Subject: Small hydraulic floor jack for home garages

Hello,

We sell car accessories to people who change their own wheels and brakes. We want a compact hydraulic floor jack on wheels, pumped by a hand lever, rated at 2,000 kg. We expect to sell 100,000 a year.

It has to slide under a jacking point 150 mm off the floor and raise it to at least 290 mm. Many cars have round jacking pads 40 mm across, which must not slip off. The weight may bear up to 10 mm off centre, and the pad must stay within 5 degrees of level. Full lift should take no more than 60 strokes, with no more than 450 N on the lever. Once up, the load must stay up while stands are placed. If the car is far too heavy, the jack must stop lifting before 1.5 times its rating, without dropping what is already raised. Empty, it should sink back by itself.

One person carries it to the car in one hand, so please keep it to 9.5 kg with its lever. Our carton allows 500 mm by 230 mm, seen from above, for the jack. The lever comes off and must fit the same length. It will live in damp garages and roll on rough concrete.

We need an ex-works cost of about 22 euros. The maker is a metal pressing and turning firm. Its furnace takes nothing longer than 200 mm, and its assembly line is semi-skilled people with hand tools.

Regards,
Purchasing, car accessories

## Design

**What the jack has to survive**

The load is 2,000 kg, or 19.6 kN. With the saddle low and far forward, the front wheels carry nearly all of it, about 9.3 kN each. With the saddle high it has moved back, and the castors take about 3.3 kN each. The arm and frame see their worst load at or near the bottom of the lift, the ram part-way up and the castors at the top.

**Getting 140 mm of lift out of 150 mm of height**

1. *A lying ram and a swinging arm.* A single upright ram needs 140 mm of stroke plus a piston of about 29 mm, already more than 150 mm before any base or saddle. So the ram lies along the frame and turns a bell crank. The long leg is 175 mm and swings from 7.5 degrees below level to 62 above. The saddle goes from 134 to 312 mm.

2. *A 60 mm short leg.* With the arm down, the ram needs 19.6 kN x 173.5 / 60 = 57 kN. A 45 mm leg would need 76 kN, or 79 MPa in the same cylinder. A longer leg would lower the ram's line, and the 65 mm collar round the reservoir is already only about 6 mm off the floor. The leg leans 7 degrees forward, and the arm stops at 62 degrees, just before the ram meets the arm's tube. So the ram needs 56 to 60 kN all the way. Leaning 9 degrees back, with the arm rising to 78, it would need only 25 kN at the top, and there the overload valve would let through about three times the rating.

3. *The whole power unit rocks.* The drive pin rises 38 mm along its arc. A fixed cylinder would need a connecting rod and more length. Instead the valve base turns on the rear shaft, through nearly 9 degrees.

4. *A level saddle.* A freely hinged saddle would tip under an off-centre load. Two 175 mm links make a parallelogram with the arm. Pin play leaves up to about 2.3 degrees either way. The saddle is a cup, 46 mm wide inside at its rim, with four teeth, so a 40 mm pad drops in.

**Strength without hardening the large parts**

5. *Arm.* A forged, hardened arm would be lighter, but it is too long for the furnace and works against the cost aim. The arm is a folded channel of 4 mm S700MC, which needs no furnace. At 70 mm ahead of its axle the bending stress is about 260 MPa, against a yield of 700. At 1.5 times the rating it is 390, which S355 would not bear.

6. *Pivots.* The arm axle carries 63 kN. On the arm's two 4 mm cheeks alone that is 63,000 / (24 x 8) = 328 MPa on a turning joint. A welded tube 71.3 mm long on a greased sleeve brings it to 37 MPa. At the 20 mm drive pin, 6 mm welded bosses cut the bearing stress from 375 to 150 MPa.

7. *Frame.* Two 4.5 mm S700MC side plates carry the ram's thrust as tension between rear shaft and arm axle. At the arm axle, 31.5 kN on a 16 mm hole in plate alone gives 438 MPa; 4 mm doublers bring it to 232. An outward flange stiffens the top edge, which is compressed when the front wheels push up. Its bend has an inside radius of 9 mm, twice the sheet's thickness; at 6 mm S700MC could crack.

8. *Rolling.* The saddle moves back 91 mm as it rises, so the jack must roll under load. Cast-iron wheels run on steel bushes in front. The rear castors swivel on thrust ball bearings.

**Strokes against hand force**

9. *Ram.* A 35 mm bore has 962 mm², so the highest need, 60.4 kN part-way up, takes 63 MPa; I allow 69 with pin friction. The stroke is 59 mm and sweeps 57 mL. The reservoir round the cylinder holds about 84 mL.

10. *Pump plunger.* At 9 mm and 23 mm stroke it gives 1.46 mL, so a full lift takes 39 strokes. At 69 MPa the plunger pushes back with 4.4 kN, and the hand needs 4,400 x 26 / 395 = 290 N before friction. I estimate up to 410 N with friction. A 10 mm plunger would take that to about 500 N. An 8 mm one would need only about 320 N, but ten more strokes.

11. *Lever.* A 20 mm tube about 425 mm long, in one piece, fits the carton. A cross pin locks it in the pump socket, and notches in its end turn the release screw.

**Holding, limiting and lowering**

12. An 8 mm outlet ball, the release cone and the piston seal hold the load. The overload valve opens at 80 MPa and sits before the outlet ball, so a raised load stays up when it spills. Near the end of the stroke the piston seal uncovers a 1 mm bypass, so further pumping does no harm. Two springs and the arm's weight return the empty ram.

**How the pieces are made**

- Side plates: S700MC, blanked, pressed and pierced, with shallow sloped beads and holes clear of the bends.
- Arm: folded S700MC, with inside radii of two sheet thicknesses.
- Saddle bracket, forks, rocker and pump socket: folded S355, with inside radii of at least one sheet thickness.
- Saddle: drawn S355, with walls that open upward.
- Axles, pins, studs and most screws: cold-headed, with rolled threads.
- Valve base: sand-cast ductile iron with draft. Its passages are straight drillings, each reached through an outer face or an open port.
- Wheels: sand-cast iron with draft, bored and turned.
- Castor brackets and cover: blanked and pressed. Links, ribs and doublers: flat blanks. Springs: coiled.
- Lever, arm tube, sleeve and wheel bushes: made from steel tube.
- Cylinder, ram and pump barrel: 42CrMo4, turned, hardened and ground, all under 200 mm long.
- Tank nut: forged C45, then turned. Reservoir: steel tube.
- Carry handle: moulded glass-filled polypropylene. Grip: moulded TPE.
- Bought: thrust bearings, nuts, washers, balls, seals, clips, spring pins, gaskets, castor rivets, cover screws and filler plug.

**Order of assembly**

1. Fit the check balls, plug, overload valve and release screw with its stop pin to the valve base.
2. Add cylinder, ram, reservoir and tank nut, then pump barrel, plunger, rocker and socket. Fill, bleed and set the overload valve.
3. Weld brackets, doublers and studs to the plates, and tube, bosses and studs to the arm. Coat them.
4. Fit castors and links to the plates, and pin the arm to the ram.
5. Close the plates round the power unit, shafts and strut. Lower the carry handle in aslant, behind the flanges, and pass the arm bolt through.
6. Fit wheels and nuts, pin the saddle bracket, hook on the springs, fit the cover and test under load.

Nuts, circlips and wire clips suit hand tools. The castor rivets and the saddle's rivet don't: they have to be set in a press before they reach the line.

**Check against the brief**

| Target | Verdict |
|---|---|
| 2,000 kg | To be tested. I estimate 290 MPa where the plate's flange runs out and 320 MPa on the arm's lower edge. At 1.5 times the rating these become 435 and 480 MPa, past the 355 at which S355 yields but under the 700 of the S700MC in side plates and arm. Its price, its strength beside the welds and the stress with the load 10 mm to one side still have to be checked. Small spots at bends, welds and holes may yield on the first lift. A flat pad bears first on the saddle rivet's head, and the rivet's narrow shoulder may be pressed in by 0.3 mm before the saddle takes the load; a wider shoulder has to cure that. |
| Under 150 mm | Met: 134 mm, with the carry handle folded back and the pump socket down |
| Up to 290 mm | To be tested: about 309 mm where the bypass opens and 295 mm for a pad seated in the cup, to be measured under load. Pin play, flex and the bypass's tolerance must together take less than 5 mm, which is still to be worked out. |
| 40 mm pads | Met: 46 mm cup |
| Load 10 mm off centre | To be tested. Forward or back, it puts 4.2 kN in each link, 100 MPa at its holes; sideways it also twists the arm, which these sums leave out. |
| Level within 5 degrees | To be tested: pin play gives about 2.3 forward or back; the arm's twist under a sideways load is not worked out |
| 60 strokes | Met: 39 |
| 450 N | To be tested; greased pins are essential |
| Load stays up | To be tested for leakage. There is no mechanical lock, so stands are needed. |
| Stops before 1.5 times rating | To be tested at the top: the ram needs 56 to 60 kN all the way, against 77 kN at the valve's 80 MPa. That is 77 / 56 = 1.4 times the rating, and about 1.2 with pin friction. Without friction 1.5 times is reached at 87 MPa, so the valve's setting scatter and its rise with flow must together add less than 7 MPa. |
| Sinks when empty | To be tested; with dry seals the last 50 mm may need a push, in which case the return springs must pull harder there |
| 9.5 kg | **Missed**: about 9.9 kg, the price of unhardened steel with welded reinforcements. The buyer has to say whether that will do, since the 400 g would have to come out of the plates and arm that carry the load. |
| 500 x 230 mm | Met: about 450 x 208 mm with the castors turned outward; the lever also fits |
| Damp garage | To be tested. Most exposed steel has zinc, paint or chrome; the pump barrel, circlips, cover screws, some pins and the return springs are only blackened and need oil. |
| Rough concrete | To be tested; with the arm down, as the jack is rolled to the car, the tank nut is less than 6 mm off the floor |
| 22 euros | Not costed, which has to be done before release. Folded sheet, headed pins and standard bought parts serve it; S700MC costs more than S355. |

The model that follows is still over the weight limit. It can't be released until the buyer has accepted that.

design.py (build123d, millimetres) builds the pieces and their assembly, and ends with product, the parts list, where each made piece names the folder of its shop programs. Its other words: bodies: what moves as one, the first standing still; joins: how the copies of a body hold; joints: a tree, each at 0 in the pose drawn; flexible: thin and springy; stops: copies that meet at the end of a range; loops: pins that close a linkage; springs: their two ends; order: each copy with the way it comes from, and how far; show: about six seconds of the product at work; beside: lies by the product; carries: the load of its use; yearly: how many are made in a year; spec: the ratings, loads, sizes and flows of such a product; unit: two parts of one bought reducer or screw. Part 1 of 2:

FILE: design.py
"""Two-tonne hydraulic trolley jack. The rear shaft lies at x = 0, the saddle toward +x."""
from math import acos, atan2, cos, degrees, dist, hypot, radians, sin, sqrt, tan

from build123d import *


FIT, SNUG, PUNCHED = 0.15, 0.1, 0.2  # off a pin, a close fit, and onto a hole in sheet
RATED, PRESSURE, OVERLOAD = 19620, 690, 800  # newtons on the saddle; the most bar under that load, part-way up with greased pins; bar at which the overload valve opens

# Frame: places are (x, z)
REAR, PIVOT, FRONT = (0, 40), (204.5, 97), (396, 28)
HALF, PLATE_T = 40, 4.5  # half the room between the side plates
OUTSIDE = HALF + PLATE_T
TAIL, NOSE_END, TAIL_TOP, TOP_SLOPE = -21, 410, 97, 5
FLANGE_FROM, FLANGE_TO, FLANGE_TOP, FLANGE_SLOPE, FLANGE_W, FLANGE_R = 222, 380, 115, 19, 17.5, 9  # S700MC needs a bend of twice its thickness
STRAIGHT_FROM, STRAIGHT_L, RUN_OUT_R = 22, 128, 30  # along the flange: at both ends its bend turns away, so that it runs out without a notch
PEAK_AT, TAPER_L, TAPER_W = 235, 28, 8  # it tapers toward the plate's peak,
STEP_FROM, STEP_TO, NOSE_TOP, NOSE_FALL, NOSE_BLEND = 373, 383, 55, 8, 20  # and steps down to its nose on a wide blend
BEAD_H, BEAD_SLOPE = 2, 30
SHAFT_D, SHAFT_STEP, THREAD_L = 19, 16, 14.5  # behind the ISO 4032 M10 nuts
DOUBLER_D, DOUBLER_TIP, DOUBLER_T = 34, 24, 4  # welded inside the plates where the ram's thrust enters them
INSIDE = HALF - DOUBLER_T
AXLE_D, WHEEL_D, WHEEL_W, TREAD_W = 16, 56, 20, 16.5
AXLE_STEP, BUSH_D, BUSH_L = 13, 17, 21.5  # inside the wheels
STRUT, STRUT_D, STRUT_PIN = (83, 100), 8, 5  # keeps the castors from leaning the plates inward, and anchors the return springs
COVER_FROM, COVER_L, COVER_T, COVER_GAP, COVER_DROP = 3, 184, 0.8, 1.5, 10
COVER_SCREWS, COVER_SCREW_DROP, COVER_HOLE = (35, 152), 6, 3.8
HANDLE_H, HANDLE_EYE, HANDLE_T, HANDLE_LEAN = 64, 30, 4.5, 6

# Castors
CASTOR_X, CASTOR_Y, CASTOR_TOP, CASTOR_TURN = 76, 78.5, 54, 115
CASTOR_T, CASTOR_R, CASTOR_ROOT = 3, 24, 57
FORK_W, TRAIL, ROLLER_D, ROLLER_W, RIVET_D = 26, 7, 35, 18.5, 8
THRUST_BORE, THRUST_OD, THRUST_H, THRUST_BALL, THRUST_N = 17, 30, 9, 4.762, 13  # the swivel is a 51103 thrust bearing
STEM_D, STEM_PIP, STEM_FLANGE, STEM_FLANGE_T = 8, 10, 28, 3  # welded on the fork, its flange lies under the whole ball track
FORK_TOP = CASTOR_TOP - CASTOR_T - THRUST_H - STEM_FLANGE_T

# Linkage: angles of the arm above level
ARM, POSE, ARM_W, ARM_TOP = 175, 40, 43, 21
LOW, HIGH, ARM_T, ARM_R = -7.5, 62, 4, 8  # its travel and its sheet
HUB_D, SLEEVE_D = 30, 24  # the tube that is welded through it, and the greased sleeve that this turns on
CRANK, CRANK_FORE, DRIVE_D, DRIVE_BOSS_D, DRIVE_BOSS_T = 60, 7, 20, 32, 6  # the arm's short leg leans forward, so that the ram needs much the same force all the way
EAR, EAR_D = (-42, -35), 5  # the return springs' studs
LINK_AT, LINK_W, LINK_T, LINK_PIN, NOSE_PIN, STUD_D = (16.5, -26), 18.5, 5, 10, 12, 14
BRACKET_W, BRACKET_L, BRACKET_T, BRACKET_R, BRACKET_TOP = 52, 35, 4, 6, 39
RIB_X, RIB_H, RIB_T = 8.5, 10.5, 6  # two ribs under the saddle bracket's web
LINK_Y, LINK_OFFSET = BRACKET_W / 2 + 0.5, hypot(*LINK_AT)
SADDLE_D, SADDLE_H, SADDLE_T, SADDLE_LEAN, TOOTH_W, TOOTH_H = 53, 21, 3.5, 5, 16, 5
SADDLE_PIN, SADDLE_HEAD, SADDLE_TAIL, SADDLE_PLAY = 12, 20, 10, 0.3  # a shouldered rivet
SPRING_D, SPRING_WIRE, SPRING_Y = 13, 1.6, 33.2  # one on each side, hooked in grooves of the strut and of a stud

# Power unit, about the rear shaft with x along the ram
BORE, ROD, CYLINDER_D, PISTON_L = 35, 25, 42, 29
FLOOR, SHOULDER, SPIGOT_L, DECK = 42, 58, 3, 24  # cylinder floor, gasket seat, its spigot, the milled top
TANK_D, TANK_WALL, COLLAR_D, GASKET_T, GASKET_SET, COPPER_T = 63, 1.5, 65, 1.5, 1.25, 1.5
SPIGOT_D = TANK_D - 2 * TANK_WALL - 0.3
NUT_AF, NUT_THREAD, NUT_GUIDE = 41, 11, 14
FILLER_AT, FILLER_D = 50, 8  # along the reservoir
PUMP_X, PUMP_Z, PLUNGER_D, PLUNGER_HEAD = 25, 61, 9, 16
PUMP_RISE, PUMP_FALL = 11.5, 11.5  # from where the plunger stands; at the bottom the lever is still clear of the floor
BARREL_SEAT, BARREL_AF, BARREL_THREAD = 3, 17, 16
BARREL_TOP = PUMP_Z - PUMP_FALL - PLUNGER_HEAD / 2
CHECK_Y, GALLERY_Z, OUTLET_SEAT, INLET_SEAT = 18, -10, -6.8, -14  # seats: where the drills' full diameter ends
RELIEF_FACE, RELIEF_DEPTH, RELIEF_SPRING = -35.5, 30.2, 13.5
RELIEF_BORE, RELIEF_THROAT = 12.2, 2  # the overload valve's bore lets the holder of the seat's drill in to its floor
ADJUSTER_D, ADJUSTER_PITCH, ADJUSTER_TAP, ADJUSTER_BOSS = 16, 1, 6.5, 24  # the overload screw's M16 x 1 thread, whose core its O-ring passes clear
SEAL_MOUTH, SEAL_LEAD = 13.6, 20  # the lead-in that eases this O-ring into the bore: its wide end, and its angle to the axis
RELEASE_Y, RELEASE_Z, RELEASE_SLOPE, RELEASE_SEAT, RELEASE_PAD, RELEASE_THROAT = -14.5, 6, 20, 26, 30, 4
RELEASE_BORE, RELEASE_BORE_L, RELEASE_MOUTH, RELEASE_MOUTH_L, RELEASE_LEAD = 11, 13, 13, 4.5, 12.2  # the release screw's O-ring enters its bore over a like lead-in, from this wide end
RELEASE_TURNS, STOP_PIN, STOP_AT, STOP_OFFSET = 2.5, 2.5, 26.75, 5.4  # a pin across the base stops the release screw while its O-ring still seals
FOOT, ROCKER, ROCKER_W, ROCKER_T, ROCKER_BACK, ROCKER_EYE = (50, 41), 17, 20, 3, 25, 7.2
PUMP_PIN, ROCKER_PIN = 8, 6

# Socket, about the plunger's pin, and lever
SOCKET_IN, SOCKET_T, SOCKET_R, SOCKET_AXIS, MOUTH, SOCKET_END, SOCKET_PIN = 21, 3, 6, 19, -39, 29.5, (24.5, 9)
SOCKET_W = SOCKET_IN + 2 * SOCKET_T
LEVER_D, LEVER_WALL, LEVER_LONG, LEVER_SHORT, LEVER_BEND, LEVER_R = 20, 2, 247, 112, 7.5, 500
BAYONET_AT, NOTCH_W, NOTCH_L = 36, 5, 7
GRIP_D, GRIP_L, GRIP_END, GRIP_COLLAR, GRIP_RIBS = 25.5, 91, 2.5, 8.5, 18

# DIN 471 rings by shaft: thickness, groove, lug, back, plier hole
CIRCLIPS = {6: (0.7, 5.7, 2.7, 1.3, 1.2), 8: (0.8, 7.6, 3.2, 1.5, 1.2), 10: (1, 9.6, 3.3, 1.8, 1.5), 20: (1.2, 19, 4, 2.6, 2)}
CLIP_WIRE, END_PLAY = 1.6, 0.7  # end play: along a pin, for the scatter of folded sheet and its coat
POINT = tan(radians(31))  # height of a 118 degree drill point for each mm of radius
ON_FLOOR = (Align.CENTER, Align.CENTER, Align.MIN)


def polar(start, length, angle):
    return start[0] + length * cos(radians(angle)), start[1] + length * sin(radians(angle))


def heading(a, b):
    return degrees(atan2(b[1] - a[1], b[0] - a[0]))


def drive_pin(angle):
    return polar(PIVOT, CRANK, angle - 90 + CRANK_FORE)


def pump_angles(z):
    """Of the rocker and of the socket, with the plunger's pin at height z."""
    span, reach = dist(FOOT, (PUMP_X, z)), hypot(*SOCKET_PIN)
    rocker = heading(FOOT, (PUMP_X, z)) - degrees(acos((span**2 + ROCKER**2 - reach**2) / (2 * span * ROCKER)))
    return rocker, heading((PUMP_X, z), polar(FOOT, ROCKER, rocker)) - heading((0, 0), SOCKET_PIN)


RAM_EYE = dist(REAR, drive_pin(LOW)) - FLOOR  # the piston bottoms when the arm is down
STROKE = dist(REAR, drive_pin(HIGH)) - FLOOR - RAM_EYE
RAM_OUT = dist(REAR, drive_pin(POSE)) - FLOOR - RAM_EYE
CYLINDER_END = FLOOR + PISTON_L + STROKE  # and meets the tank nut when it is up
CYLINDER_L = CYLINDER_END - FLOOR - COPPER_T
TANK_L = CYLINDER_END - NUT_THREAD + SPIGOT_L - SHOULDER - 2 * GASKET_SET
STUD = (PIVOT[0] + LINK_AT[0], PIVOT[1] + LINK_AT[1])
NOSE = polar(PIVOT, ARM, POSE)
ROCKER_ANGLE, SOCKET_ANGLE = pump_angles(PUMP_Z)
ROCKER_HEAD = polar(FOOT, ROCKER, ROCKER_ANGLE)
COVER_AT = polar((TAIL, TAIL_TOP), COVER_FROM - TAIL, TOP_SLOPE)
SCREW_HOLES = [polar(polar(COVER_AT, x, TOP_SLOPE), COVER_SCREW_DROP, TOP_SLOPE - 90) for x in COVER_SCREWS]
SPRING_EYE = polar(PIVOT, hypot(*EAR), POSE + heading((0, 0), EAR))


# ---- Sketches and features that several pieces share

def outline(*corners):
    """A polygon; a third number rounds its corner."""
    with BuildSketch() as flat:
        Polygon(*[c[:2] for c in corners], align=None)
        for x, y, *radius in corners:
            if radius:
                fillet(flat.vertices().sort_by_distance((x, y, 0))[0], radius[0])
    return flat.sketch


def turned(*profile):
    """A round piece about z, from (radius, z) corners."""
    with BuildPart() as piece:
        with BuildSketch(Plane.XZ):
            add(outline(*profile))
        revolve(axis=Axis.Z)
    return piece.part


def ring(bore, outside, length):
    with BuildPart() as piece:
        Cylinder(outside / 2, length, align=ON_FLOOR)
        Hole(bore / 2)
    return piece.part


def recess(radius, start, end):
    return turned((0, start), (radius, start), (radius, end), (0, end))


def outer_groove(floor, start, end):
    return Pos(0, 0, start) * ring(2 * floor, 2 * floor + 20, end - start)


def coil(wire, outside, length):
    return ring(outside - 2 * wire, outside, length)


def channel(side, width, top, t, radius, holes):
    """Sheet folded to a U along x with its web on top, cut to the side outline; holes are (x, z, d)."""
    with BuildPart() as piece:
        with BuildSketch(Plane.YZ):
            with Locations((0, top - 100)):
                RectangleRounded(width, 200, radius + t)
                RectangleRounded(width - 2 * t, 200 - 2 * t, radius, mode=Mode.SUBTRACT)
        extrude(amount=250, both=True)
        with BuildSketch(Plane.XZ):
            add(side)
            for x, z, d in holes:
                with Locations((x, z)):
                    Circle(d / 2, mode=Mode.SUBTRACT)
        extrude(amount=width, both=True, mode=Mode.INTERSECT)
    return piece.part


def bead(shape, z, height, inset):
    """A pressed bead with sloped walls, drawn in by inset for the sheet's hollow side."""
    with BuildPart() as piece:
        with BuildSketch(Plane.XY.offset(z)):
            add(shape)
            if inset:
                offset(amount=-inset * tan(radians(BEAD_SLOPE / 2)))
        extrude(amount=height, taper=90 - BEAD_SLOPE)
    return piece.part


def hexagon(flats, z, height, taper=0):
    with BuildPart() as piece:
        with BuildSketch(Plane.XY.offset(z)):
            RegularPolygon(flats / 2, 6, major_radius=False)
        extrude(amount=height, taper=taper)
    return piece.part


# ---- Frame

def flange_top(x):
    return FLANGE_TOP - (x - FLANGE_FROM) * tan(radians(FLANGE_SLOPE))


def plate_outline(flange=0):
    """The side plate seen from outside; flange is what its blank needs beyond the bend."""
    tip, root = [(x, flange_top(x) + flange) for x in (STEP_FROM, FLANGE_FROM + STRAIGHT_FROM)]
    return outline((TAIL, 16.5, 20), (NOSE_END, 9.5, 15), (NOSE_END, NOSE_TOP - NOSE_FALL, 20), (STEP_TO, NOSE_TOP, NOSE_BLEND), (*tip, NOSE_BLEND), root,
                   (*polar((TAIL, TAIL_TOP), PEAK_AT, TOP_SLOPE), 15), (TAIL, TAIL_TOP, 18))


def plate_form(skin):
    """All that lies under the side plate's inner (0) or outer (PLATE_T) face."""
    with BuildSketch() as panel:
        add(outline((14, 62, 8), (293, 56, 6), (293, 72, 8), (214, 99), (14, 84, 8)))
        with Locations(PIVOT):  # the bead stands back from the carry handle's eye
            Circle(HANDLE_EYE / 2 + 1.5, mode=Mode.SUBTRACT)
        fillet(panel.vertices().sort_by_distance((*PIVOT, 0))[:2], 6)
    rib = outline((135, 24, 10), (364, 18.5, 10), (364, 40, 10), (135, 45.5, 10))
    with BuildPart() as wall:
        with BuildSketch(Plane.YZ.offset(STRAIGHT_FROM)):
            add(outline((-30, skin), (-skin, skin, FLANGE_R + PLATE_T - skin), (-skin, 30), (RUN_OUT_R, 30), (RUN_OUT_R, -1), (-30, -1)))
        extrude(amount=STRAIGHT_L)
        rear, *_, front = wall.faces().sort_by(Axis.X)
        for end, way in ((rear, -1), (front, 1)):
            revolve(end, Axis((end.center().X, RUN_OUT_R, 0), (0, 0, way)), 60)
    with BuildPart() as form:
        with Locations(Location((FLANGE_FROM, FLANGE_TOP), -FLANGE_SLOPE)):
            add(wall.part)
        with Locations((TAIL - 20, -10, -15)):
            Box(NOSE_END - TAIL + 40, 170, 15 + skin, align=Align.MIN)
        for shape in (panel.sketch, rib):
            add(bead(shape, skin, BEAD_H, PLATE_T - skin))
    return form.part


PLATE_HOLES = [(at, d + PUNCHED) for at, d in ((REAR, SHAFT_STEP), (PIVOT, SHAFT_STEP), (FRONT, AXLE_STEP), (STUD, STUD_D), (STRUT, STRUT_PIN))]


def make_right_plate():
    with BuildPart() as plate:
        add(plate_form(PLATE_T))
        add(plate_form(0), mode=Mode.SUBTRACT)
        with BuildSketch():
            add(plate_outline(flange=2))
            for at, d in PLATE_HOLES + [(at, 3) for at in SCREW_HOLES]:
                with Locations(at):
                    Circle(d / 2, mode=Mode.SUBTRACT)
        extrude(amount=FLANGE_W, mode=Mode.INTERSECT)
        with BuildSketch(Plane.XZ):  # the flange's round corner and its taper
            with Locations((FLANGE_TO, FLANGE_W)):
                Rectangle(12, 12)
            with Locations((FLANGE_TO - 6, FLANGE_W - 6)):
                Circle(6, mode=Mode.SUBTRACT)
            Polygon((PIVOT[0], FLANGE_W), (PIVOT[0], TAPER_W), (FLANGE_FROM, TAPER_W), (FLANGE_FROM + TAPER_L, FLANGE_W), align=None)
        extrude(amount=-150, mode=Mode.SUBTRACT)
    return plate.part


def make_left_plate():
    return mirror(make_right_plate(), Plane.XY)


def make_doubler():
    """Its small eye steadies the link's stud; at the rear shaft that hole takes a plug weld."""
    with BuildPart() as doubler:
        with BuildSketch():
            Circle(DOUBLER_D / 2)
            with Locations((LINK_OFFSET, 0)):
                Circle(DOUBLER_TIP / 2)
            lean = degrees(acos((DOUBLER_D - DOUBLER_TIP) / 2 / LINK_OFFSET))
            flank = [polar((0, 0), DOUBLER_D / 2, lean), polar((LINK_OFFSET, 0), DOUBLER_TIP / 2, lean)]
            Polygon(*[(x, -y) for x, y in flank], *flank[::-1], align=None)
        extrude(amount=DOUBLER_T)
        Hole((SHAFT_STEP + PUNCHED) / 2)
        with Locations((LINK_OFFSET, 0)):
            Hole((STUD_D + PUNCHED) / 2)
    return doubler.part


def rolled_end(d, pitch, shoulder, length):
    """The profile of a rolled thread, which stops one pitch short of its shoulder."""
    neck = (d - 0.65 * pitch) / 2
    return [(neck, shoulder), (neck, shoulder + pitch), (d / 2, shoulder + pitch), (d / 2, shoulder + length - 0.7 * pitch), (d / 2 - 0.7 * pitch, shoulder + length), (0, shoulder + length)]


def shaft_profile(d, shoulder, step, end):
    """A plate is clamped on the shoulder at each end."""
    half = [((d - FIT) / 2, shoulder), ((step - FIT) / 2, shoulder), ((step - FIT) / 2, end), *rolled_end(10, 1.5, end, THREAD_L)]
    return [(r, -z) for r, z in half[::-1]] + half


SHAFT_END, AXLE_END = OUTSIDE - 0.6, OUTSIDE + BUSH_L - 0.6
REAR_SHAFT, AXLE = shaft_profile(SHAFT_D, INSIDE, SHAFT_STEP, SHAFT_END), shaft_profile(AXLE_D, HALF, AXLE_STEP, AXLE_END)
BOLT_TOP, BOLT_R, BOLT_KEY = -OUTSIDE - 6, (SHAFT_STEP - FIT) / 2, (8, 4.5)  # socket for an 8 mm ISO 2936 key
WASHER_D, WASHER_T, KEEPER_D, KEEPER_T = 20, 2, 23, 2.5  # ISO 7089 and DIN 6796 washers for M10; the bolt's head has the same two steps
ARM_BOLT = [(0, BOLT_TOP), (KEEPER_D / 2 - 0.5, BOLT_TOP), (KEEPER_D / 2, BOLT_TOP + 0.5), (KEEPER_D / 2, -OUTSIDE - WASHER_T), (WASHER_D / 2, -OUTSIDE - WASHER_T), (WASHER_D / 2, -OUTSIDE),
            (BOLT_R, -OUTSIDE), (BOLT_R, SHAFT_END), *rolled_end(10, 1.5, SHAFT_END, THREAD_L)]


def make_rear_shaft():
    return turned(*REAR_SHAFT)


def make_arm_bolt():
    with BuildPart() as bolt:
        add(turned(*ARM_BOLT))
        add(hexagon(BOLT_KEY[0], BOLT_TOP, BOLT_KEY[1]), mode=Mode.SUBTRACT)
    return bolt.part


def make_front_axle():
    return turned(*AXLE)


def make_wheel_bush():
    return ring(AXLE_STEP + PUNCHED, BUSH_D, BUSH_L)


def cast_wheel(d, tread, hub, width, bore, web):
    """Parted in the middle of its tread, with a recess on each side between hub and rim."""
    side, rim = width / 2, d / 2 - 4
    half = [(d / 2 - 0.25, tread / 2, 1.5), (rim + 0.3, tread / 2, 1), (rim - 0.3, web / 2, 1.5), (hub / 2 + 0.3, web / 2, 1.5), (hub / 2 - 0.3, side, 1), (bore / 2, side)]
    return turned(*[(r, -z, *blend) for r, z, *blend in half[::-1]], (d / 2, 0), *half)


def make_front_wheel(bore=BUSH_D + PUNCHED):
    return cast_wheel(WHEEL_D, TREAD_W, 25, WHEEL_W, bore, 4.5)


def hook_groove(z):
    return [(STRUT_D / 2, z - 1), (0.4 * STRUT_D, z - 1), (0.4 * STRUT_D, z + 1), (STRUT_D / 2, z + 1)]


STRUT_END = [*hook_groove(SPRING_Y), (STRUT_D / 2, HALF - SNUG), ((STRUT_PIN - SNUG) / 2, HALF - SNUG), ((STRUT_PIN - SNUG) / 2, SHAFT_END), (0, SHAFT_END)]
STRUT_PROFILE = [(r, -z) for r, z in STRUT_END[::-1]] + STRUT_END


def make_strut():
    return turned(*STRUT_PROFILE)


def cover_form(skin):
    """All that lies under the cover's inner (0) or outer (COVER_T) face; z = 0 is the plates' top edge."""
    top, side = COVER_GAP + skin, OUTSIDE + skin
    with BuildPart() as form:
        with BuildSketch(Plane.YZ.offset(-10)):
            add(outline((-side, -25), (side, -25), (side, top, top), (-side, top, top)))
        extrude(amount=COVER_L + 20)
        add(bead(outline((-9, -37, 5), (97, -37, 8), (97, 37, 8), (-9, 37, 5)), top, 1.5, COVER_T - skin))  # rim round the notch
        add(bead(outline((101, -36, 9), (176, -36, 9), (176, 36, 9), (101, 36, 9)), top, -2, skin), mode=Mode.SUBTRACT)  # recess for the label
    return form.part


COVER_NOTCH = [(-1, -24), (88, -24, 3), (88, 24, 3), (-1, 24)]


def make_cover():
    with BuildPart() as cover:
        add(cover_form(COVER_T))
        add(cover_form(0), mode=Mode.SUBTRACT)
        with BuildSketch(Plane.XZ):
            add(outline((0, 8), (0, -COVER_DROP, 9.5), (COVER_L, -COVER_DROP, 9.5), (COVER_L, 8)))
            with Locations([(x, -COVER_SCREW_DROP) for x in COVER_SCREWS]):
                Circle(COVER_HOLE / 2, mode=Mode.SUBTRACT)
        extrude(amount=OUTSIDE + 5, both=True, mode=Mode.INTERSECT)
        with BuildSketch():
            add(outline(*COVER_NOTCH))
        extrude(amount=8, mode=Mode.SUBTRACT)
    return cover.part


HANDLE_BORE, HANDLE_RECESS, HANDLE_LIP = WASHER_D + 0.6, KEEPER_D + 0.6, OUTSIDE + WASHER_T - 0.2  # a lip in each eye is caught behind the larger washer or the bolt's head

def make_carry_handle():
    eye, leg = OUTSIDE + 0.2, OUTSIDE + 2
    under = HANDLE_H - HANDLE_T
    half = [(leg + HANDLE_T, HANDLE_H, 11), (leg + HANDLE_T, 21), (eye + 4.8, 16), (eye + 4.8, -16), (eye, -16), (eye, 16), (leg, 21), (leg, under, 7)]
    with BuildPart() as handle:
        with BuildSketch(Plane.YZ):
            add(outline(*half, *[(-y, *rest) for y, *rest in half[::-1]]))
        extrude(amount=HANDLE_EYE / 2 + 1, both=True, taper=0.7)
        with BuildSketch(Plane.XZ) as side:
            Circle(HANDLE_EYE / 2)
            Polygon((-10, 0), (10, 0), (4.5, HANDLE_H + 1), (-4.5, HANDLE_H + 1), align=None)
            fillet(side.vertices().filter_by_position(Axis.Y, 5, 15), 4)
        extrude(amount=OUTSIDE + 10, both=True, mode=Mode.INTERSECT)
        with BuildSketch(Plane.YZ):  # the rib under the bar, with finger hollows
            with Locations((0, under - 6)):
                Rectangle(2 * leg + 1, 14)
            with Locations((0, under - 24)), GridLocations(20, 0, 4, 1):
                Circle(14, mode=Mode.SUBTRACT)
        extrude(amount=1.5, both=True)
        with Locations(Plane.XZ):
            Hole(HANDLE_BORE / 2)
        with BuildSketch(Plane.XZ.offset(HANDLE_LIP), Plane.ZX.offset(HANDLE_LIP)):
            Circle(HANDLE_RECESS / 2)
        extrude(amount=HANDLE_T, mode=Mode.SUBTRACT)
    return handle.part


# ---- Castors

CASTOR_OUT = CASTOR_Y - OUTSIDE
SKIRT_TIP, SKIRT_ROOT, CASTOR_HOLE = 12, 30, STEM_D + PUNCHED

def castor_bracket_form(skin):
    """All that lies under the bracket's inner (0) or outer (CASTOR_T) face, about the castor's axis."""
    inset = CASTOR_T - skin
    with BuildPart() as form:
        with BuildSketch(Plane.XY.offset(-inset)):
            with BuildLine():
                lean = degrees(atan2(CASTOR_ROOT / 2 - CASTOR_R, CASTOR_OUT))
                nose = CenterArc((0, 0), CASTOR_R - inset, 180 + lean, 180 - 2 * lean)
                ends = [polar(tuple(nose @ k), CASTOR_OUT + 20, 90 + way * lean) for k, way in ((0, 1), (1, -1))]
                Polyline(nose @ 0, *ends, nose @ 1)
            make_face()
        extrude(amount=-SKIRT_ROOT - 10 + inset)
        fillet(form.edges().group_by(Axis.Z)[-1].sort_by(Axis.Y)[:-1], 2 * CASTOR_T + skin)
    return form.part


def make_castor_bracket():
    with BuildPart() as bracket:
        add(castor_bracket_form(CASTOR_T))
        add(castor_bracket_form(0), mode=Mode.SUBTRACT)
        with BuildSketch(Plane.YZ):
            add(outline((-CASTOR_R - 1, 1), (-CASTOR_R - 1, -SKIRT_TIP), (-12, -SKIRT_TIP, 20), (CASTOR_OUT - 6, -SKIRT_ROOT, 6), (CASTOR_OUT, -SKIRT_ROOT), (CASTOR_OUT, 1)))
        extrude(amount=CASTOR_ROOT, both=True, mode=Mode.INTERSECT)
        Hole(CASTOR_HOLE / 2)
    return bracket.part


FORK_AXLE = (TRAIL, ROLLER_D / 2 - FORK_TOP)


def make_castor_fork():
    side = outline((-14, 0), (-14, -9, 6), (-1, -31.5, 9), (18, -31.5, 9), (18, -15, 8), (14, -9, 6), (14, 0))
    with BuildPart() as fork:
        add(channel(side, FORK_W, 0, CASTOR_T, CASTOR_T, [(*FORK_AXLE, RIVET_D + PUNCHED)]))
        with BuildSketch():
            Circle((STEM_PIP + PUNCHED) / 2)
        extrude(amount=-CASTOR_T, mode=Mode.SUBTRACT)
    return fork.part


STEM_SEAT, STEM_TOP = STEM_FLANGE_T + THRUST_H - 0.5, CASTOR_TOP - FORK_TOP + 0.3  # the dome nut is tight on the shoulder, clear of the bracket
STEM = [(0, -2.5), (STEM_PIP / 2, -2.5), (STEM_PIP / 2, 0), (STEM_FLANGE / 2, 0), (STEM_FLANGE / 2, STEM_FLANGE_T), ((THRUST_BORE - SNUG) / 2, STEM_FLANGE_T), ((THRUST_BORE - SNUG) / 2, STEM_SEAT),
        ((STEM_D - FIT) / 2, STEM_SEAT), ((STEM_D - FIT) / 2, STEM_TOP), *rolled_end(6, 1, STEM_TOP, 6.5)]


def make_castor_stem():
    return turned(*STEM)


def make_castor_wheel(bore=RIVET_D + PUNCHED):
    return cast_wheel(ROLLER_D, ROLLER_W, 15, ROLLER_W, bore, 4.5)


# ---- Linkage

ARM_HOLES = [(0, 0, HUB_D + PUNCHED), (ARM, 0, NOSE_PIN + PUNCHED), (*polar((0, 0), CRANK, -90 + CRANK_FORE), DRIVE_D), (*EAR, EAR_D + SNUG)]
HUB_L, DRIVE_W = 2 * INSIDE - END_PLAY, ARM_W + 2 * DRIVE_BOSS_T


def make_lift_arm():
    bend, web, rear, nose = ARM_TOP - ARM_T - ARM_R, ARM_W / 2 - ARM_T - ARM_R, -25, ARM + 11
    side = outline((rear, ARM_TOP), (rear, bend), (-56, -43, 8), (-12, -43, 10), (-12, -91, 19), (70, -48, 60), (138.5, -27, 15),
                   (150.5, -15, 8), (ARM + 15, -15, 13), (ARM + 15, 5, 6), (nose, bend), (nose, ARM_TOP))
    with BuildPart() as arm:
        add(channel(side, ARM_W, ARM_TOP, ARM_T, ARM_R, ARM_HOLES))
        for end, slant in ((rear, -11), (nose, 13)):  # the blank's ends slant through the bends to a shorter web
            with Locations((end, 0, ARM_TOP)):
                Box(2 * abs(slant), 2 * web, 3 * ARM_T, mode=Mode.SUBTRACT)
            axis = Vector(end - slant, web, bend)
            with BuildSketch(Plane.YZ.shift_origin((0, web, bend)).offset(axis.X), mode=Mode.PRIVATE) as quadrant:
                Rectangle(14, 14, align=(Align.MAX, Align.MIN))
            twist = Solid.extrude_linear_with_rotation(quadrant.sketch.face(), axis, (slant, 0, 0), -90 if slant > 0 else 90)
            add([twist, twist.mirror(Plane.XZ)], mode=Mode.SUBTRACT)
    return arm.part


def make_arm_hub():
    return ring(SLEEVE_D, HUB_D, HUB_L)


def make_drive_boss():
    return ring(DRIVE_D, DRIVE_BOSS_D, DRIVE_BOSS_T)


def make_arm_sleeve():
    """Clamped between the plates by the bolt; the arm's hub turns on its whole length."""
    with BuildPart() as sleeve:
        Cylinder((SLEEVE_D - FIT) / 2, 2 * INSIDE)
        Hole(SHAFT_STEP / 2)
    return sleeve.part


def make_saddle_bracket():
    edge = BRACKET_L / 2
    side = outline((-edge, BRACKET_TOP), (-edge, -1, 10), (12, -38, 9), (29.5, -34, 10), (edge, -1, 20), (edge, BRACKET_TOP))
    with BuildPart() as bracket:
        add(channel(side, BRACKET_W, BRACKET_TOP, BRACKET_T, BRACKET_R, [(0, 0, NOSE_PIN + PUNCHED), (*LINK_AT, LINK_PIN + PUNCHED)]))
        with BuildSketch(Plane.XY.offset(BRACKET_TOP)):  # the round seat for the saddle
            Circle(edge + 5)
            with Locations((0, 0)):
                Rectangle(BRACKET_L, 2 * BRACKET_W, mode=Mode.SUBTRACT)
        extrude(amount=-BRACKET_T)
        with Locations((0, 0, BRACKET_TOP)):
            Hole((SADDLE_TAIL + PUNCHED) / 2, BRACKET_T)
    return bracket.part


def make_bracket_rib():
    half = BRACKET_W / 2 - BRACKET_T
    with BuildPart() as rib:
        with BuildSketch():
            add(outline((-half, 0, BRACKET_R), (-half, -RIB_H), (half, -RIB_H), (half, 0, BRACKET_R)))
        extrude(amount=RIB_T)
    return rib.part


def saddle_form(skin):
    """All that lies inside the saddle's inner (0) or outer (SADDLE_T) face."""
    inset, lean = SADDLE_T - skin, radians(SADDLE_LEAN)
    wall = [SADDLE_D / 2 - inset / cos(lean) + (z - SADDLE_H) * tan(lean) for z in (inset, SADDLE_H + 15)]
    return turned((0, inset), (wall[0], inset, 2 * SADDLE_T + skin), (wall[1], SADDLE_H + 15), (0, SADDLE_H + 15))


def make_saddle():
    with BuildPart() as notch:
        Box(SADDLE_D / 2, SADDLE_D / 2, 2 * TOOTH_H)
        fillet(notch.edges().group_by(Axis.Z)[0], 1)
    with BuildPart() as saddle:
        add(saddle_form(SADDLE_T))
        add(saddle_form(0), mode=Mode.SUBTRACT)
        split(bisect_by=Plane.XY.offset(SADDLE_H), keep=Keep.BOTTOM)
        with Locations((0, 0, SADDLE_H)), GridLocations(TOOTH_W + SADDLE_D / 2, TOOTH_W + SADDLE_D / 2, 2, 2):  # between the four teeth
            add(notch.part, mode=Mode.SUBTRACT)
        Hole((SADDLE_PIN + PUNCHED) / 2)
    return saddle.part


def make_link():
    with BuildPart() as link:
        with BuildSketch():
            SlotCenterPoint((ARM / 2, 0), (ARM, 0), LINK_W)
            with Locations((0, 0), (ARM, 0)):
                Circle((LINK_PIN + PUNCHED) / 2, mode=Mode.SUBTRACT)
        extrude(amount=LINK_T)
    return link.part


def pin_profile(d, grip, circlip=True):
    """A headed pin along z from under its head; beyond grip comes a circlip's groove, or room for a wire clip."""
    r, head, high = (d - (FIT if d > ROCKER_PIN else SNUG)) / 2, d / 2 + 2, min(3, d / 3)
    t, groove = CIRCLIPS[d][:2] if circlip else (3, d)
    end = grip + t + 2.5
    neck = [(r, grip), (groove / 2, grip), (groove / 2, grip + t + 0.1), (r, grip + t + 0.1)] if circlip else []
    return [(0, -high), (head - 0.5, -high), (head, 0.5 - high), (head, 0), (r, 0), *neck, (r, end - 0.5), (r - 0.5, end), (0, end)]


DRIVE_GRIP, SOCKET_GRIP, FOOT_GRIP, NOSE_GRIP, LINK_GRIP = (width + END_PLAY for width in (DRIVE_W, SOCKET_W, ROCKER_W, BRACKET_W, 2 * (LINK_Y + LINK_T)))


def clip_pin(d, grip):
    with BuildPart() as pin:
        add(turned(*pin_profile(d, grip, circlip=False)))
        with Locations(Plane.YZ), Locations((0, grip + CLIP_WIRE / 2)):
            Hole(1)
    return pin.part


def make_nose_pin():
    return clip_pin(NOSE_PIN, NOSE_GRIP)


def make_link_pin():
    return clip_pin(LINK_PIN, LINK_GRIP)


def make_drive_pin():
    return turned(*pin_profile(DRIVE_D, DRIVE_GRIP))


SADDLE_GRIP = SADDLE_T + SADDLE_PLAY
SADDLE_SET = SADDLE_GRIP + BRACKET_T
SADDLE_SHANK = [(0, -3.5), (SADDLE_HEAD / 2 - 1, -3.5), (SADDLE_HEAD / 2, -2.5), (SADDLE_HEAD / 2, 0), ((SADDLE_PIN - FIT) / 2, 0), ((SADDLE_PIN - FIT) / 2, SADDLE_GRIP), (SADDLE_TAIL / 2, SADDLE_GRIP)]


def make_saddle_pin():
    """The saddle turns on its shoulder; its tail is upset under the bracket."""
    head = 0.75 * SADDLE_TAIL
    return turned(*SADDLE_SHANK, (SADDLE_TAIL / 2, SADDLE_SET), (head, SADDLE_SET), (head, SADDLE_SET + 3.5, 2), (0, SADDLE_SET + 3.5))


def make_plunger_pin():
    return turned(*pin_profile(PUMP_PIN, SOCKET_GRIP))


def make_socket_pin():
    return turned(*pin_profile(ROCKER_PIN, SOCKET_GRIP))


def make_foot_pin():
    return turned(*pin_profile(ROCKER_PIN, FOOT_GRIP))


STUD_COLLAR, STUD_END = INSIDE - LINK_Y - LINK_T - 0.3, INSIDE - OUTSIDE - BEAD_H - 0.8  # it passes through doubler and plate, and is welded to both
STUD_GRIP = STUD_COLLAR + LINK_T + END_PLAY
LINK_STUD = [(0, STUD_END), (STUD_D / 2 - 0.5, STUD_END), (STUD_D / 2, STUD_END + 0.5), (STUD_D / 2, 0), (8, 0), (8, STUD_COLLAR),
             ((LINK_PIN - FIT) / 2, STUD_COLLAR), *pin_profile(LINK_PIN, STUD_GRIP)[5:]]


def make_link_stud():
    return turned(*LINK_STUD)


HOOK = (STRUT_D + SPRING_WIRE) / 2
SPRING_L = dist(STRUT, SPRING_EYE) + 2 * HOOK
EAR_OUT = SPRING_Y - ARM_W / 2
SPRING_STUD = [(0, -ARM_T), (EAR_D / 2, -ARM_T), (EAR_D / 2, 0), (STRUT_D / 2, 0), *hook_groove(EAR_OUT), (STRUT_D / 2, EAR_OUT + 2.5), (0, EAR_OUT + 2.5)]


def make_spring_stud():
    return turned(*SPRING_STUD)


def make_return_spring():
    with BuildPart() as spring:
        add(coil(SPRING_WIRE, SPRING_D, SPRING_L))
        with Locations(Plane.XZ), Locations((0, HOOK), (0, SPRING_L - HOOK)):
            Hole(STRUT_D / 2)
    return spring.part


# ---- Power unit, under the cover

RELEASE_WAY = Vector(-cos(radians(RELEASE_SLOPE)), 0, sin(radians(RELEASE_SLOPE)))
SEAT = Vector(FLOOR, RELEASE_Y, RELEASE_Z) + RELEASE_WAY * RELEASE_SEAT
PAD = SEAT + RELEASE_WAY * RELEASE_PAD
STOP = SEAT + RELEASE_WAY * STOP_AT + RELEASE_WAY.rotate(Axis.Y, 90) * STOP_OFFSET
FACE, BOSS_L, BLOCK_W, BLOCK_H = SHOULDER + SPIGOT_L, 2 * INSIDE - 1, 54, 26
BLOCK_END = SHOULDER - 5  # the block runs on into the full collar, so that it walls in the drillings to the reservoir
DECK_FROM, DECK_TO, BARREL_TAP = 13, 37, 18.5
THREAD_FROM, LUG_W, LUG_Z = FLOOR + 6, 13.2, 33.2
SEAT_CONE = (9 - RELEASE_THROAT) / 2 * POINT  # what the thread's drill leaves above the release valve's seat
ADJUSTER_CORE, ADJUSTER_DEPTH = ADJUSTER_D - ADJUSTER_PITCH, ADJUSTER_TAP + 1.5 * ADJUSTER_PITCH
SEAL_FROM = RELIEF_FACE + ADJUSTER_DEPTH + (ADJUSTER_CORE - SEAL_MOUTH) / 2 * POINT
SEAL_TO = SEAL_FROM + (SEAL_MOUTH - RELIEF_BORE) / 2 / tan(radians(SEAL_LEAD))
SEAL_CONE = [(SEAL_MOUTH / 2, SEAL_FROM), (RELIEF_BORE / 2, SEAL_TO)]
LEAD_FROM = RELEASE_MOUTH_L + (RELEASE_MOUTH - RELEASE_LEAD) / 2 * POINT
LEAD_TO = LEAD_FROM + (RELEASE_LEAD - RELEASE_BORE) / 2 / tan(radians(SEAL_LEAD))
RELEASE_CONE = [(RELEASE_LEAD / 2, LEAD_FROM), (RELEASE_BORE / 2, LEAD_TO)]  # below the pad
DOWN, BACK, ACROSS = (0, 0, -1), (-1, 0, 0), (0, 1, 0)
# Drilled holes of the valve base: mouth, way, diameter, depth, and "reamed" or a thread's diameter, pitch and depth
BASE_HOLES = [
    ((PUMP_X, CHECK_Y, DECK), DOWN, 9, DECK - OUTLET_SEAT, (10, 1, 10)),  # check valves: outlet ball,
    ((PUMP_X, CHECK_Y, OUTLET_SEAT), DOWN, 6, OUTLET_SEAT - INLET_SEAT, None),  # inlet ball,
    ((PUMP_X, CHECK_Y, INLET_SEAT), DOWN, 3.5, 6.5, None),  # and its throat
    ((FACE, CHECK_Y, -20), BACK, 3.5, FACE - PUMP_X, None),  # from the reservoir
    ((FLOOR, 15, 0.5), BACK, 4, FLOOR - PUMP_X, None),  # to the cylinder
    ((PUMP_X, RELIEF_FACE, GALLERY_Z), ACROSS, ADJUSTER_CORE, ADJUSTER_DEPTH, (ADJUSTER_D, ADJUSTER_PITCH, ADJUSTER_TAP)),  # overload valve: thread,
    ((PUMP_X, RELIEF_FACE, GALLERY_Z), ACROSS, RELIEF_BORE, RELIEF_DEPTH, None),  # the bore for its O-ring and spring,
    ((PUMP_X, RELIEF_FACE + RELIEF_DEPTH, GALLERY_Z), ACROSS, RELIEF_THROAT, CHECK_Y - RELIEF_FACE - RELIEF_DEPTH - 1, None),  # its seat, and the gallery to the check valves
    ((PUMP_X, 3, BARREL_SEAT), DOWN, 3, BARREL_SEAT - GALLERY_Z + 0.5, None),  # from the pump
    ((FACE, -19, -15.5), BACK, 3.2, FACE - PUMP_X, None),  # overload return
    ((STOP.X, 2 - BLOCK_W / 2, STOP.Z), ACROSS, STOP_PIN, 19.5, None),  # release valve: stop pin,
    (PAD, -RELEASE_WAY, RELEASE_MOUTH, RELEASE_MOUTH_L, None),  # a mouth that lets the O-ring pass that hole,
    (PAD, -RELEASE_WAY, RELEASE_BORE, RELEASE_BORE_L, None),  # O-ring's bore,
    (PAD - RELEASE_WAY * RELEASE_BORE_L, -RELEASE_WAY, 9, RELEASE_PAD - RELEASE_BORE_L - SEAT_CONE, (10, 1, 10.5)),  # thread,
    (SEAT + RELEASE_WAY * SEAT_CONE, -RELEASE_WAY, RELEASE_THROAT, RELEASE_SEAT + 3, None),  # and seat
    ((FACE, -16.5, 20), BACK, 4, FACE - 14, None),  # release return
    ((REAR[0], -BOSS_L / 2, 0), ACROSS, SHAFT_D, BOSS_L + 1, "reamed"),  # rear shaft
    ((FOOT[0], -LUG_W / 2, FOOT[1]), ACROSS, ROCKER_PIN, LUG_W + 1, "reamed"),  # rocker's foot
]


def base_casting(stock=0):
    """Parted at y = 0; stock is added where the faces are machined."""
    pad = [polar((PAD.X, PAD.Z), way * 9.5, 90 - RELEASE_SLOPE) for way in (1, -1)]
    with BuildPart() as base:
        with BuildSketch():  # collar for the reservoir
            add(outline((FLOOR, 0), (FLOOR, DECK), (BLOCK_END - 2, COLLAR_D / 2), (SHOULDER + stock, COLLAR_D / 2), (SHOULDER + 2 * stock, SPIGOT_D / 2 + stock), (FACE + 2 * stock, SPIGOT_D / 2 + stock / 2), (FACE + 2 * stock, 0)))
        revolve(axis=Axis.X)
        with BuildSketch(Plane.XZ):  # draft on its two faces
            add(outline((FLOOR + 1.5, -COLLAR_D), (FACE + 1 + stock, -COLLAR_D), (FACE + 1 + stock, COLLAR_D), (FLOOR + 1.5, COLLAR_D)))
        extrude(amount=COLLAR_D / 2 + 1, both=True, taper=1.2, mode=Mode.INTERSECT)
        with BuildSketch(Plane.XZ):
            add(outline((BLOCK_END, DECK + 2.2, 3), (14, DECK + 2.2, 3), (13, 10, 2), (5, 9), (5, -9), (13, -10, 2), (18.5, -BLOCK_H, 4), (BLOCK_END, -BLOCK_H, 3)))
        extrude(amount=BLOCK_W / 2, both=True, taper=1.2)
        with BuildSketch(Plane.XZ):  # boss of the release valve
            add(outline((*polar(pad[0], 36, -RELEASE_SLOPE), 2), (*pad[0], 3), (*pad[1], 2), (0, 0), (18, 0)))
        extrude(amount=BLOCK_W / 2 - 2, taper=1.2)
        with BuildSketch(Plane.XZ):  # boss on the rear shaft
            Circle(14)
        extrude(amount=BOSS_L / 2 + stock, both=True, taper=1.2)
        with BuildSketch(Plane.XZ):  # boss of the overload valve
            SlotCenterPoint((PUMP_X / 2, GALLERY_Z / 2), (PUMP_X, GALLERY_Z), ADJUSTER_BOSS)
        extrude(amount=-RELIEF_FACE, taper=1.2)
        with BuildSketch(Plane.XZ):  # lug for the rocker
            add(outline((FOOT[0] - 7, 20), (FOOT[0] + 6.5, 20), (FOOT[0] + 6.5, FOOT[1] + 7, 6.5), (FOOT[0] - 7, FOOT[1] + 7, 6.5)))
        extrude(amount=LUG_W / 2 + 1.8, both=True, taper=1.2)
    return base.part


CORE_R, RELIEF_R = (CYLINDER_D - 1.5) / 2, CYLINDER_D / 2 + 0.3  # of the M42 x 1.5 threads
BASE_RELIEF = (RELIEF_R, FLOOR + 2, THREAD_FROM)


def make_valve_base():
    with BuildPart() as base:
        add(base_casting())
        for bore in ((CORE_R, FLOOR, FACE), BASE_RELIEF, (CYLINDER_D / 2, THREAD_FROM, FACE)):
            add(recess(*bore), rotation=(0, 90, 0), mode=Mode.SUBTRACT)
        with Locations((DECK_FROM, 0, DECK)):
            Box(DECK_TO - DECK_FROM, BLOCK_W + 2, 10, align=(Align.MIN, Align.CENTER, Align.MIN), mode=Mode.SUBTRACT)
        with Locations([(FOOT[0], s * (LUG_W / 2 + 5), LUG_Z) for s in (-1, 1)]):  # the lug's milled cheeks
            Box(20, 10, 20, align=ON_FLOOR, mode=Mode.SUBTRACT)
        with Locations((PUMP_X, 0, DECK)):
            for d, depth in ((BARREL_THREAD, BARREL_TAP), (BARREL_THREAD - 1.5, DECK - BARREL_SEAT)):
                Hole(d / 2, depth)
        for mouth, way, d, depth, thread in BASE_HOLES:
            with Locations(Plane(mouth, z_dir=way)):
                add(turned((0, -1), (d / 2, -1), (d / 2, depth), (0, depth + d / 2 * POINT)), mode=Mode.SUBTRACT)
                if isinstance(thread, tuple):
                    Cylinder(thread[0] / 2, thread[2], align=ON_FLOOR, mode=Mode.SUBTRACT)
        with Locations(Plane((PUMP_X, 0, GALLERY_Z), z_dir=ACROSS)):  # lead-in for the overload screw's O-ring
            add(turned((0, SEAL_FROM), *SEAL_CONE, (0, SEAL_TO)), mode=Mode.SUBTRACT)
        with Locations(Plane(PAD, z_dir=-RELEASE_WAY)):  # and for the release screw's
            add(turned((0, LEAD_FROM), *RELEASE_CONE, (0, LEAD_TO)), mode=Mode.SUBTRACT)
    return base.part


CYLINDER_R, VENT, VENT_D, BYPASS, BYPASS_D = CYLINDER_D / 2, CYLINDER_L - NUT_THREAD - 1, 2, CYLINDER_L - PISTON_L + 5.5, 1
CYLINDER_RELIEF = (CYLINDER_R - 1, VENT - 2, VENT + 2)

CYLINDER_THREADS = [(5, FACE - FLOOR - COPPER_T + 3), (CYLINDER_RELIEF[2], CYLINDER_L - 3)]  # M42 x 1.5; the rear one runs on past the mouth of its mate
CYLINDER_REAR = [(CYLINDER_R - 1, 0), (CYLINDER_R - 1, 4), (CYLINDER_R, 5)]
CYLINDER_FRONT = [(CYLINDER_R - 1, CYLINDER_L), (CYLINDER_R - 1, CYLINDER_L - 2), (CYLINDER_R, CYLINDER_L - 3)]
LEAD_IN = [(BORE / 2 + 0.6, CYLINDER_L), (BORE / 2 + 0.6, VENT - 1.5), (BORE / 2, VENT - 3.5)]  # wide past the vent: the piston can't shut it, nor its edge nick the seal


def make_cylinder():
    """The room before the piston breathes through the vent. In the last millimetre of the stroke the seal uncovers the bypass, which spills to the reservoir."""
    with BuildPart() as cylinder:
        add(turned((BORE / 2, 0), *CYLINDER_REAR, *CYLINDER_FRONT[::-1], *LEAD_IN))
        add(outer_groove(*CYLINDER_RELIEF), mode=Mode.SUBTRACT)
        for z, d in ((VENT, VENT_D), (BYPASS, BYPASS_D)):
            with Locations(Plane.YZ.offset(CYLINDER_R)), Locations((0, z)):
                Hole(d / 2, 5)
    return cylinder.part

def make_reservoir():
    with BuildPart() as tank:
        add(ring(TANK_D - 2 * TANK_WALL, TANK_D, TANK_L))
        with Locations(Plane.YZ.offset(-TANK_D / 2)), Locations((0, FILLER_AT)):
            Hole(FILLER_D / 2, 5)
    return tank.part


NUT_SHOULDER, NUT_PARTING, NUT_COLLAR = SPIGOT_L - NUT_THREAD, -5, 5  # z = 0 bears on the cylinder's end
NUT_RELIEF = (RELIEF_R, -3, 0)
ROD_GROOVE = (14.25, 6, 8.7)  # radius, from, to: for an O-ring 25 x 2, squeezed 11% so that it drags little


def nut_forging(stock=0):
    """Parted at the top of its collar's rim; stock is added where it is turned."""
    with BuildPart() as nut:
        with BuildSketch(Plane.XY.offset(NUT_COLLAR)) as flats:
            RegularPolygon(NUT_AF / 2, 6, major_radius=False)
            fillet(flats.vertices(), 3)
        extrude(amount=NUT_GUIDE - NUT_COLLAR, taper=5)
        under = [(0, -NUT_THREAD - stock), (SPIGOT_D / 2 + stock, -NUT_THREAD - stock, 1), (COLLAR_D / 2 - 0.4, NUT_SHOULDER - stock, 1)] if stock else [
            (0, -NUT_THREAD), (SPIGOT_D / 2, -NUT_THREAD), (SPIGOT_D / 2, NUT_SHOULDER), (COLLAR_D / 2 - 0.3, NUT_SHOULDER)]
        add(turned(*under, (COLLAR_D / 2, NUT_PARTING), (COLLAR_D / 2 - 6.5, NUT_COLLAR, 2), (0, NUT_COLLAR)))
        fillet(nut.faces().filter_by(Plane.XY).filter_by_position(Axis.Z, NUT_COLLAR, NUT_COLLAR)[0].inner_wires()[0].edges(), 2)
    return nut.part


def make_tank_nut():
    with BuildPart() as nut:
        add(nut_forging())
        Hole(ROD / 2)
        for bore in ((CYLINDER_D / 2, -NUT_THREAD, 0), NUT_RELIEF, ROD_GROOVE):
            add(recess(*bore), mode=Mode.SUBTRACT)
    return nut.part


PISTON_GROOVE = (15.3, 5, 9.7)  # radius, from, to: for an O-ring 30 x 2.5, squeezed 11%, and its back-up ring
RAM_L, RAM_NOSE, PISTON_R, ROD_R = RAM_EYE + 15, (12, 0, 1.5), (BORE - 0.06) / 2, (ROD - 0.06) / 2  # the nose keeps the ports open
EYE_R = ROD / 2 - 0.5  # the rod seal slips over the eye without touching its edges
RAM_TIP = [(EYE_R - 1, RAM_L), (EYE_R, RAM_L - 2), (EYE_R, RAM_EYE - 12), (ROD_R, RAM_EYE - 14)]


def make_ram():
    with BuildPart() as ram:
        add(turned((0, RAM_L), *RAM_TIP, (ROD_R, PISTON_L), (PISTON_R, PISTON_L), (PISTON_R, 0), (0, 0)))
        for groove in (RAM_NOSE, PISTON_GROOVE):
            add(outer_groove(*groove), mode=Mode.SUBTRACT)
        with Locations(Plane.XZ), Locations((0, RAM_EYE)):
            Hole(DRIVE_D / 2)
    return ram.part


BARREL_FOOT, BARREL_HEX = BARREL_SEAT + 1, DECK + 0.5
BARREL_SPIGOT = [(7, BARREL_FOOT), (7, BARREL_FOOT + 2.5), (BARREL_THREAD / 2, BARREL_FOOT + 3.5), (BARREL_THREAD / 2, BARREL_HEX)]
BARREL_RELIEF = (7, BARREL_HEX - 3, BARREL_HEX)
BARREL_GROOVE = (6.1, 32, 36.2)  # radius, from, to: for an O-ring 9 x 2 and its back-up ring


def make_pump_barrel():
    with BuildPart() as barrel:
        add(hexagon(BARREL_AF, BARREL_HEX, BARREL_TOP - BARREL_HEX))
        add(turned((0, BARREL_FOOT), *BARREL_SPIGOT, (0, BARREL_HEX)))
        add(outer_groove(*BARREL_RELIEF), mode=Mode.SUBTRACT)
        Hole(PLUNGER_D / 2)
        add(recess(*BARREL_GROOVE), mode=Mode.SUBTRACT)
    return barrel.part


PLUNGER_L, PLUNGER_R = PUMP_Z - PUMP_FALL - BARREL_FOOT - 0.5, (PLUNGER_D - 0.04) / 2  # it stops short of the copper ring


def make_plunger():
    head = PLUNGER_HEAD / 2
    with BuildPart() as plunger:
        add(turned((0, -PLUNGER_L), (PLUNGER_R - 0.6, -PLUNGER_L), (PLUNGER_R, 1.5 - PLUNGER_L), (PLUNGER_R, -head), (head, -head), (head, head, head - 1), (0, head)))
        with Locations(Plane.XZ):
            Hole(PUMP_PIN / 2)
    return plunger.part


def make_rocker():
    rocker, socket = pump_angles(PUMP_Z + PUMP_RISE)
    turn, bend = rocker - socket, ROCKER_BACK - 2 * ROCKER_T
    end = polar((ROCKER, 0), SOCKET_END - SOCKET_PIN[0], turn)
    stop = [(end[0] - (z - end[1]) * tan(radians(turn)), z) for z in (ROCKER_EYE + 5, bend)]  # the edge that the socket's end meets as the lever rises
    side = outline((0, ROCKER_BACK), (0, bend), (-ROCKER_EYE, 5, 5), (-ROCKER_EYE, -ROCKER_EYE, 7), (ROCKER + ROCKER_EYE, -ROCKER_EYE, 7),
                   (ROCKER + ROCKER_EYE, ROCKER_EYE + 5), *stop, (stop[1][0], ROCKER_BACK))
    return channel(side, ROCKER_W, ROCKER_BACK, ROCKER_T, ROCKER_T, [(x, 0, ROCKER_PIN + PUNCHED) for x in (0, ROCKER)])


SOCKET_TOP, SOCKET_RING, SOCKET_SEAM = SOCKET_AXIS + SOCKET_W / 2, 11, 0.5
CRADLE_R = (SOCKET_IN - SOCKET_SEAM) / 2
CATCH_W, CATCH_L = 4, 7.5


def socket_mouth(skin):
    """Square above, where the lever's pin goes in along a corner; round below, so that the lever hangs in it as in a sling."""
    half = SOCKET_IN / 2 + skin
    return outline((-half, -half, CRADLE_R + skin), (half, -half, CRADLE_R + skin), (half, half, SOCKET_R + skin), (-half, half, SOCKET_R + skin))


def make_socket():
    bend, relief = SOCKET_TOP - SOCKET_T - SOCKET_R, SOCKET_AXIS - SOCKET_IN / 2 + CRADLE_R
    cheek = MOUTH + SOCKET_RING + SOCKET_T + 1
    side = outline((MOUTH, SOCKET_TOP), (MOUTH, relief), (cheek, relief), (cheek, -9, 14), (4, -9, 9), (48, 13, 3), (SOCKET_END, bend), (SOCKET_END, SOCKET_TOP))
    with BuildPart() as socket:
        add(channel(side, SOCKET_W, SOCKET_TOP, SOCKET_T, SOCKET_R, [(0, 0, PUMP_PIN + PUNCHED), (*SOCKET_PIN, ROCKER_PIN + PUNCHED)]))
        with BuildSketch(Plane.YZ.offset(MOUTH)):  # two tabs close the mouth under the lever and are seam-welded; they need a relief slot
            with Locations((0, SOCKET_AXIS)):
                add(socket_mouth(SOCKET_T))
                add(socket_mouth(0), mode=Mode.SUBTRACT)
                Rectangle(SOCKET_SEAM, SOCKET_W, align=(Align.CENTER, Align.MAX), mode=Mode.SUBTRACT)
        extrude(amount=SOCKET_RING)
        with BuildSketch(Plane.XY.offset(SOCKET_TOP)):  # bayonet: the pin is turned from the near corner to the top, and pushing on the bent lever holds it against that end
            with Locations((MOUTH + SOCKET_RING, -CATCH_L / 2)):
                SlotCenterToCenter(CATCH_L, CATCH_W, rotation=90)
        extrude(amount=-SOCKET_T - SOCKET_R, mode=Mode.SUBTRACT)
    return socket.part


RELEASE_THREAD, RELEASE_LUG, LUG_L, RELEASE_END = (10, 1, 8, 15), 36, 24, 41  # the lug stands out on both sides, through both of the lever's notches
RELEASE_SCREW = [(RELEASE_THROAT / 2 - 1, -1.75), (RELEASE_THROAT / 2 + 1, 1.75), (3, 8), (4.3, 8), (5, 8.7), (5, 18), (5.45, 18), (5.45, 31.5), (6, 31.5), (6, RELEASE_END)]  # the 60 degree cone meets its seat at z = 0
RELEASE_GROOVES = [(4.3, 15, 18), (4.35, 19.2, 21.3), (3.9, STOP_AT - STOP_PIN / 2 - RELEASE_TURNS, STOP_AT + STOP_PIN)]  # radius, from, to: the thread's relief, an O-ring 8.5 x 1.5, the stop pin
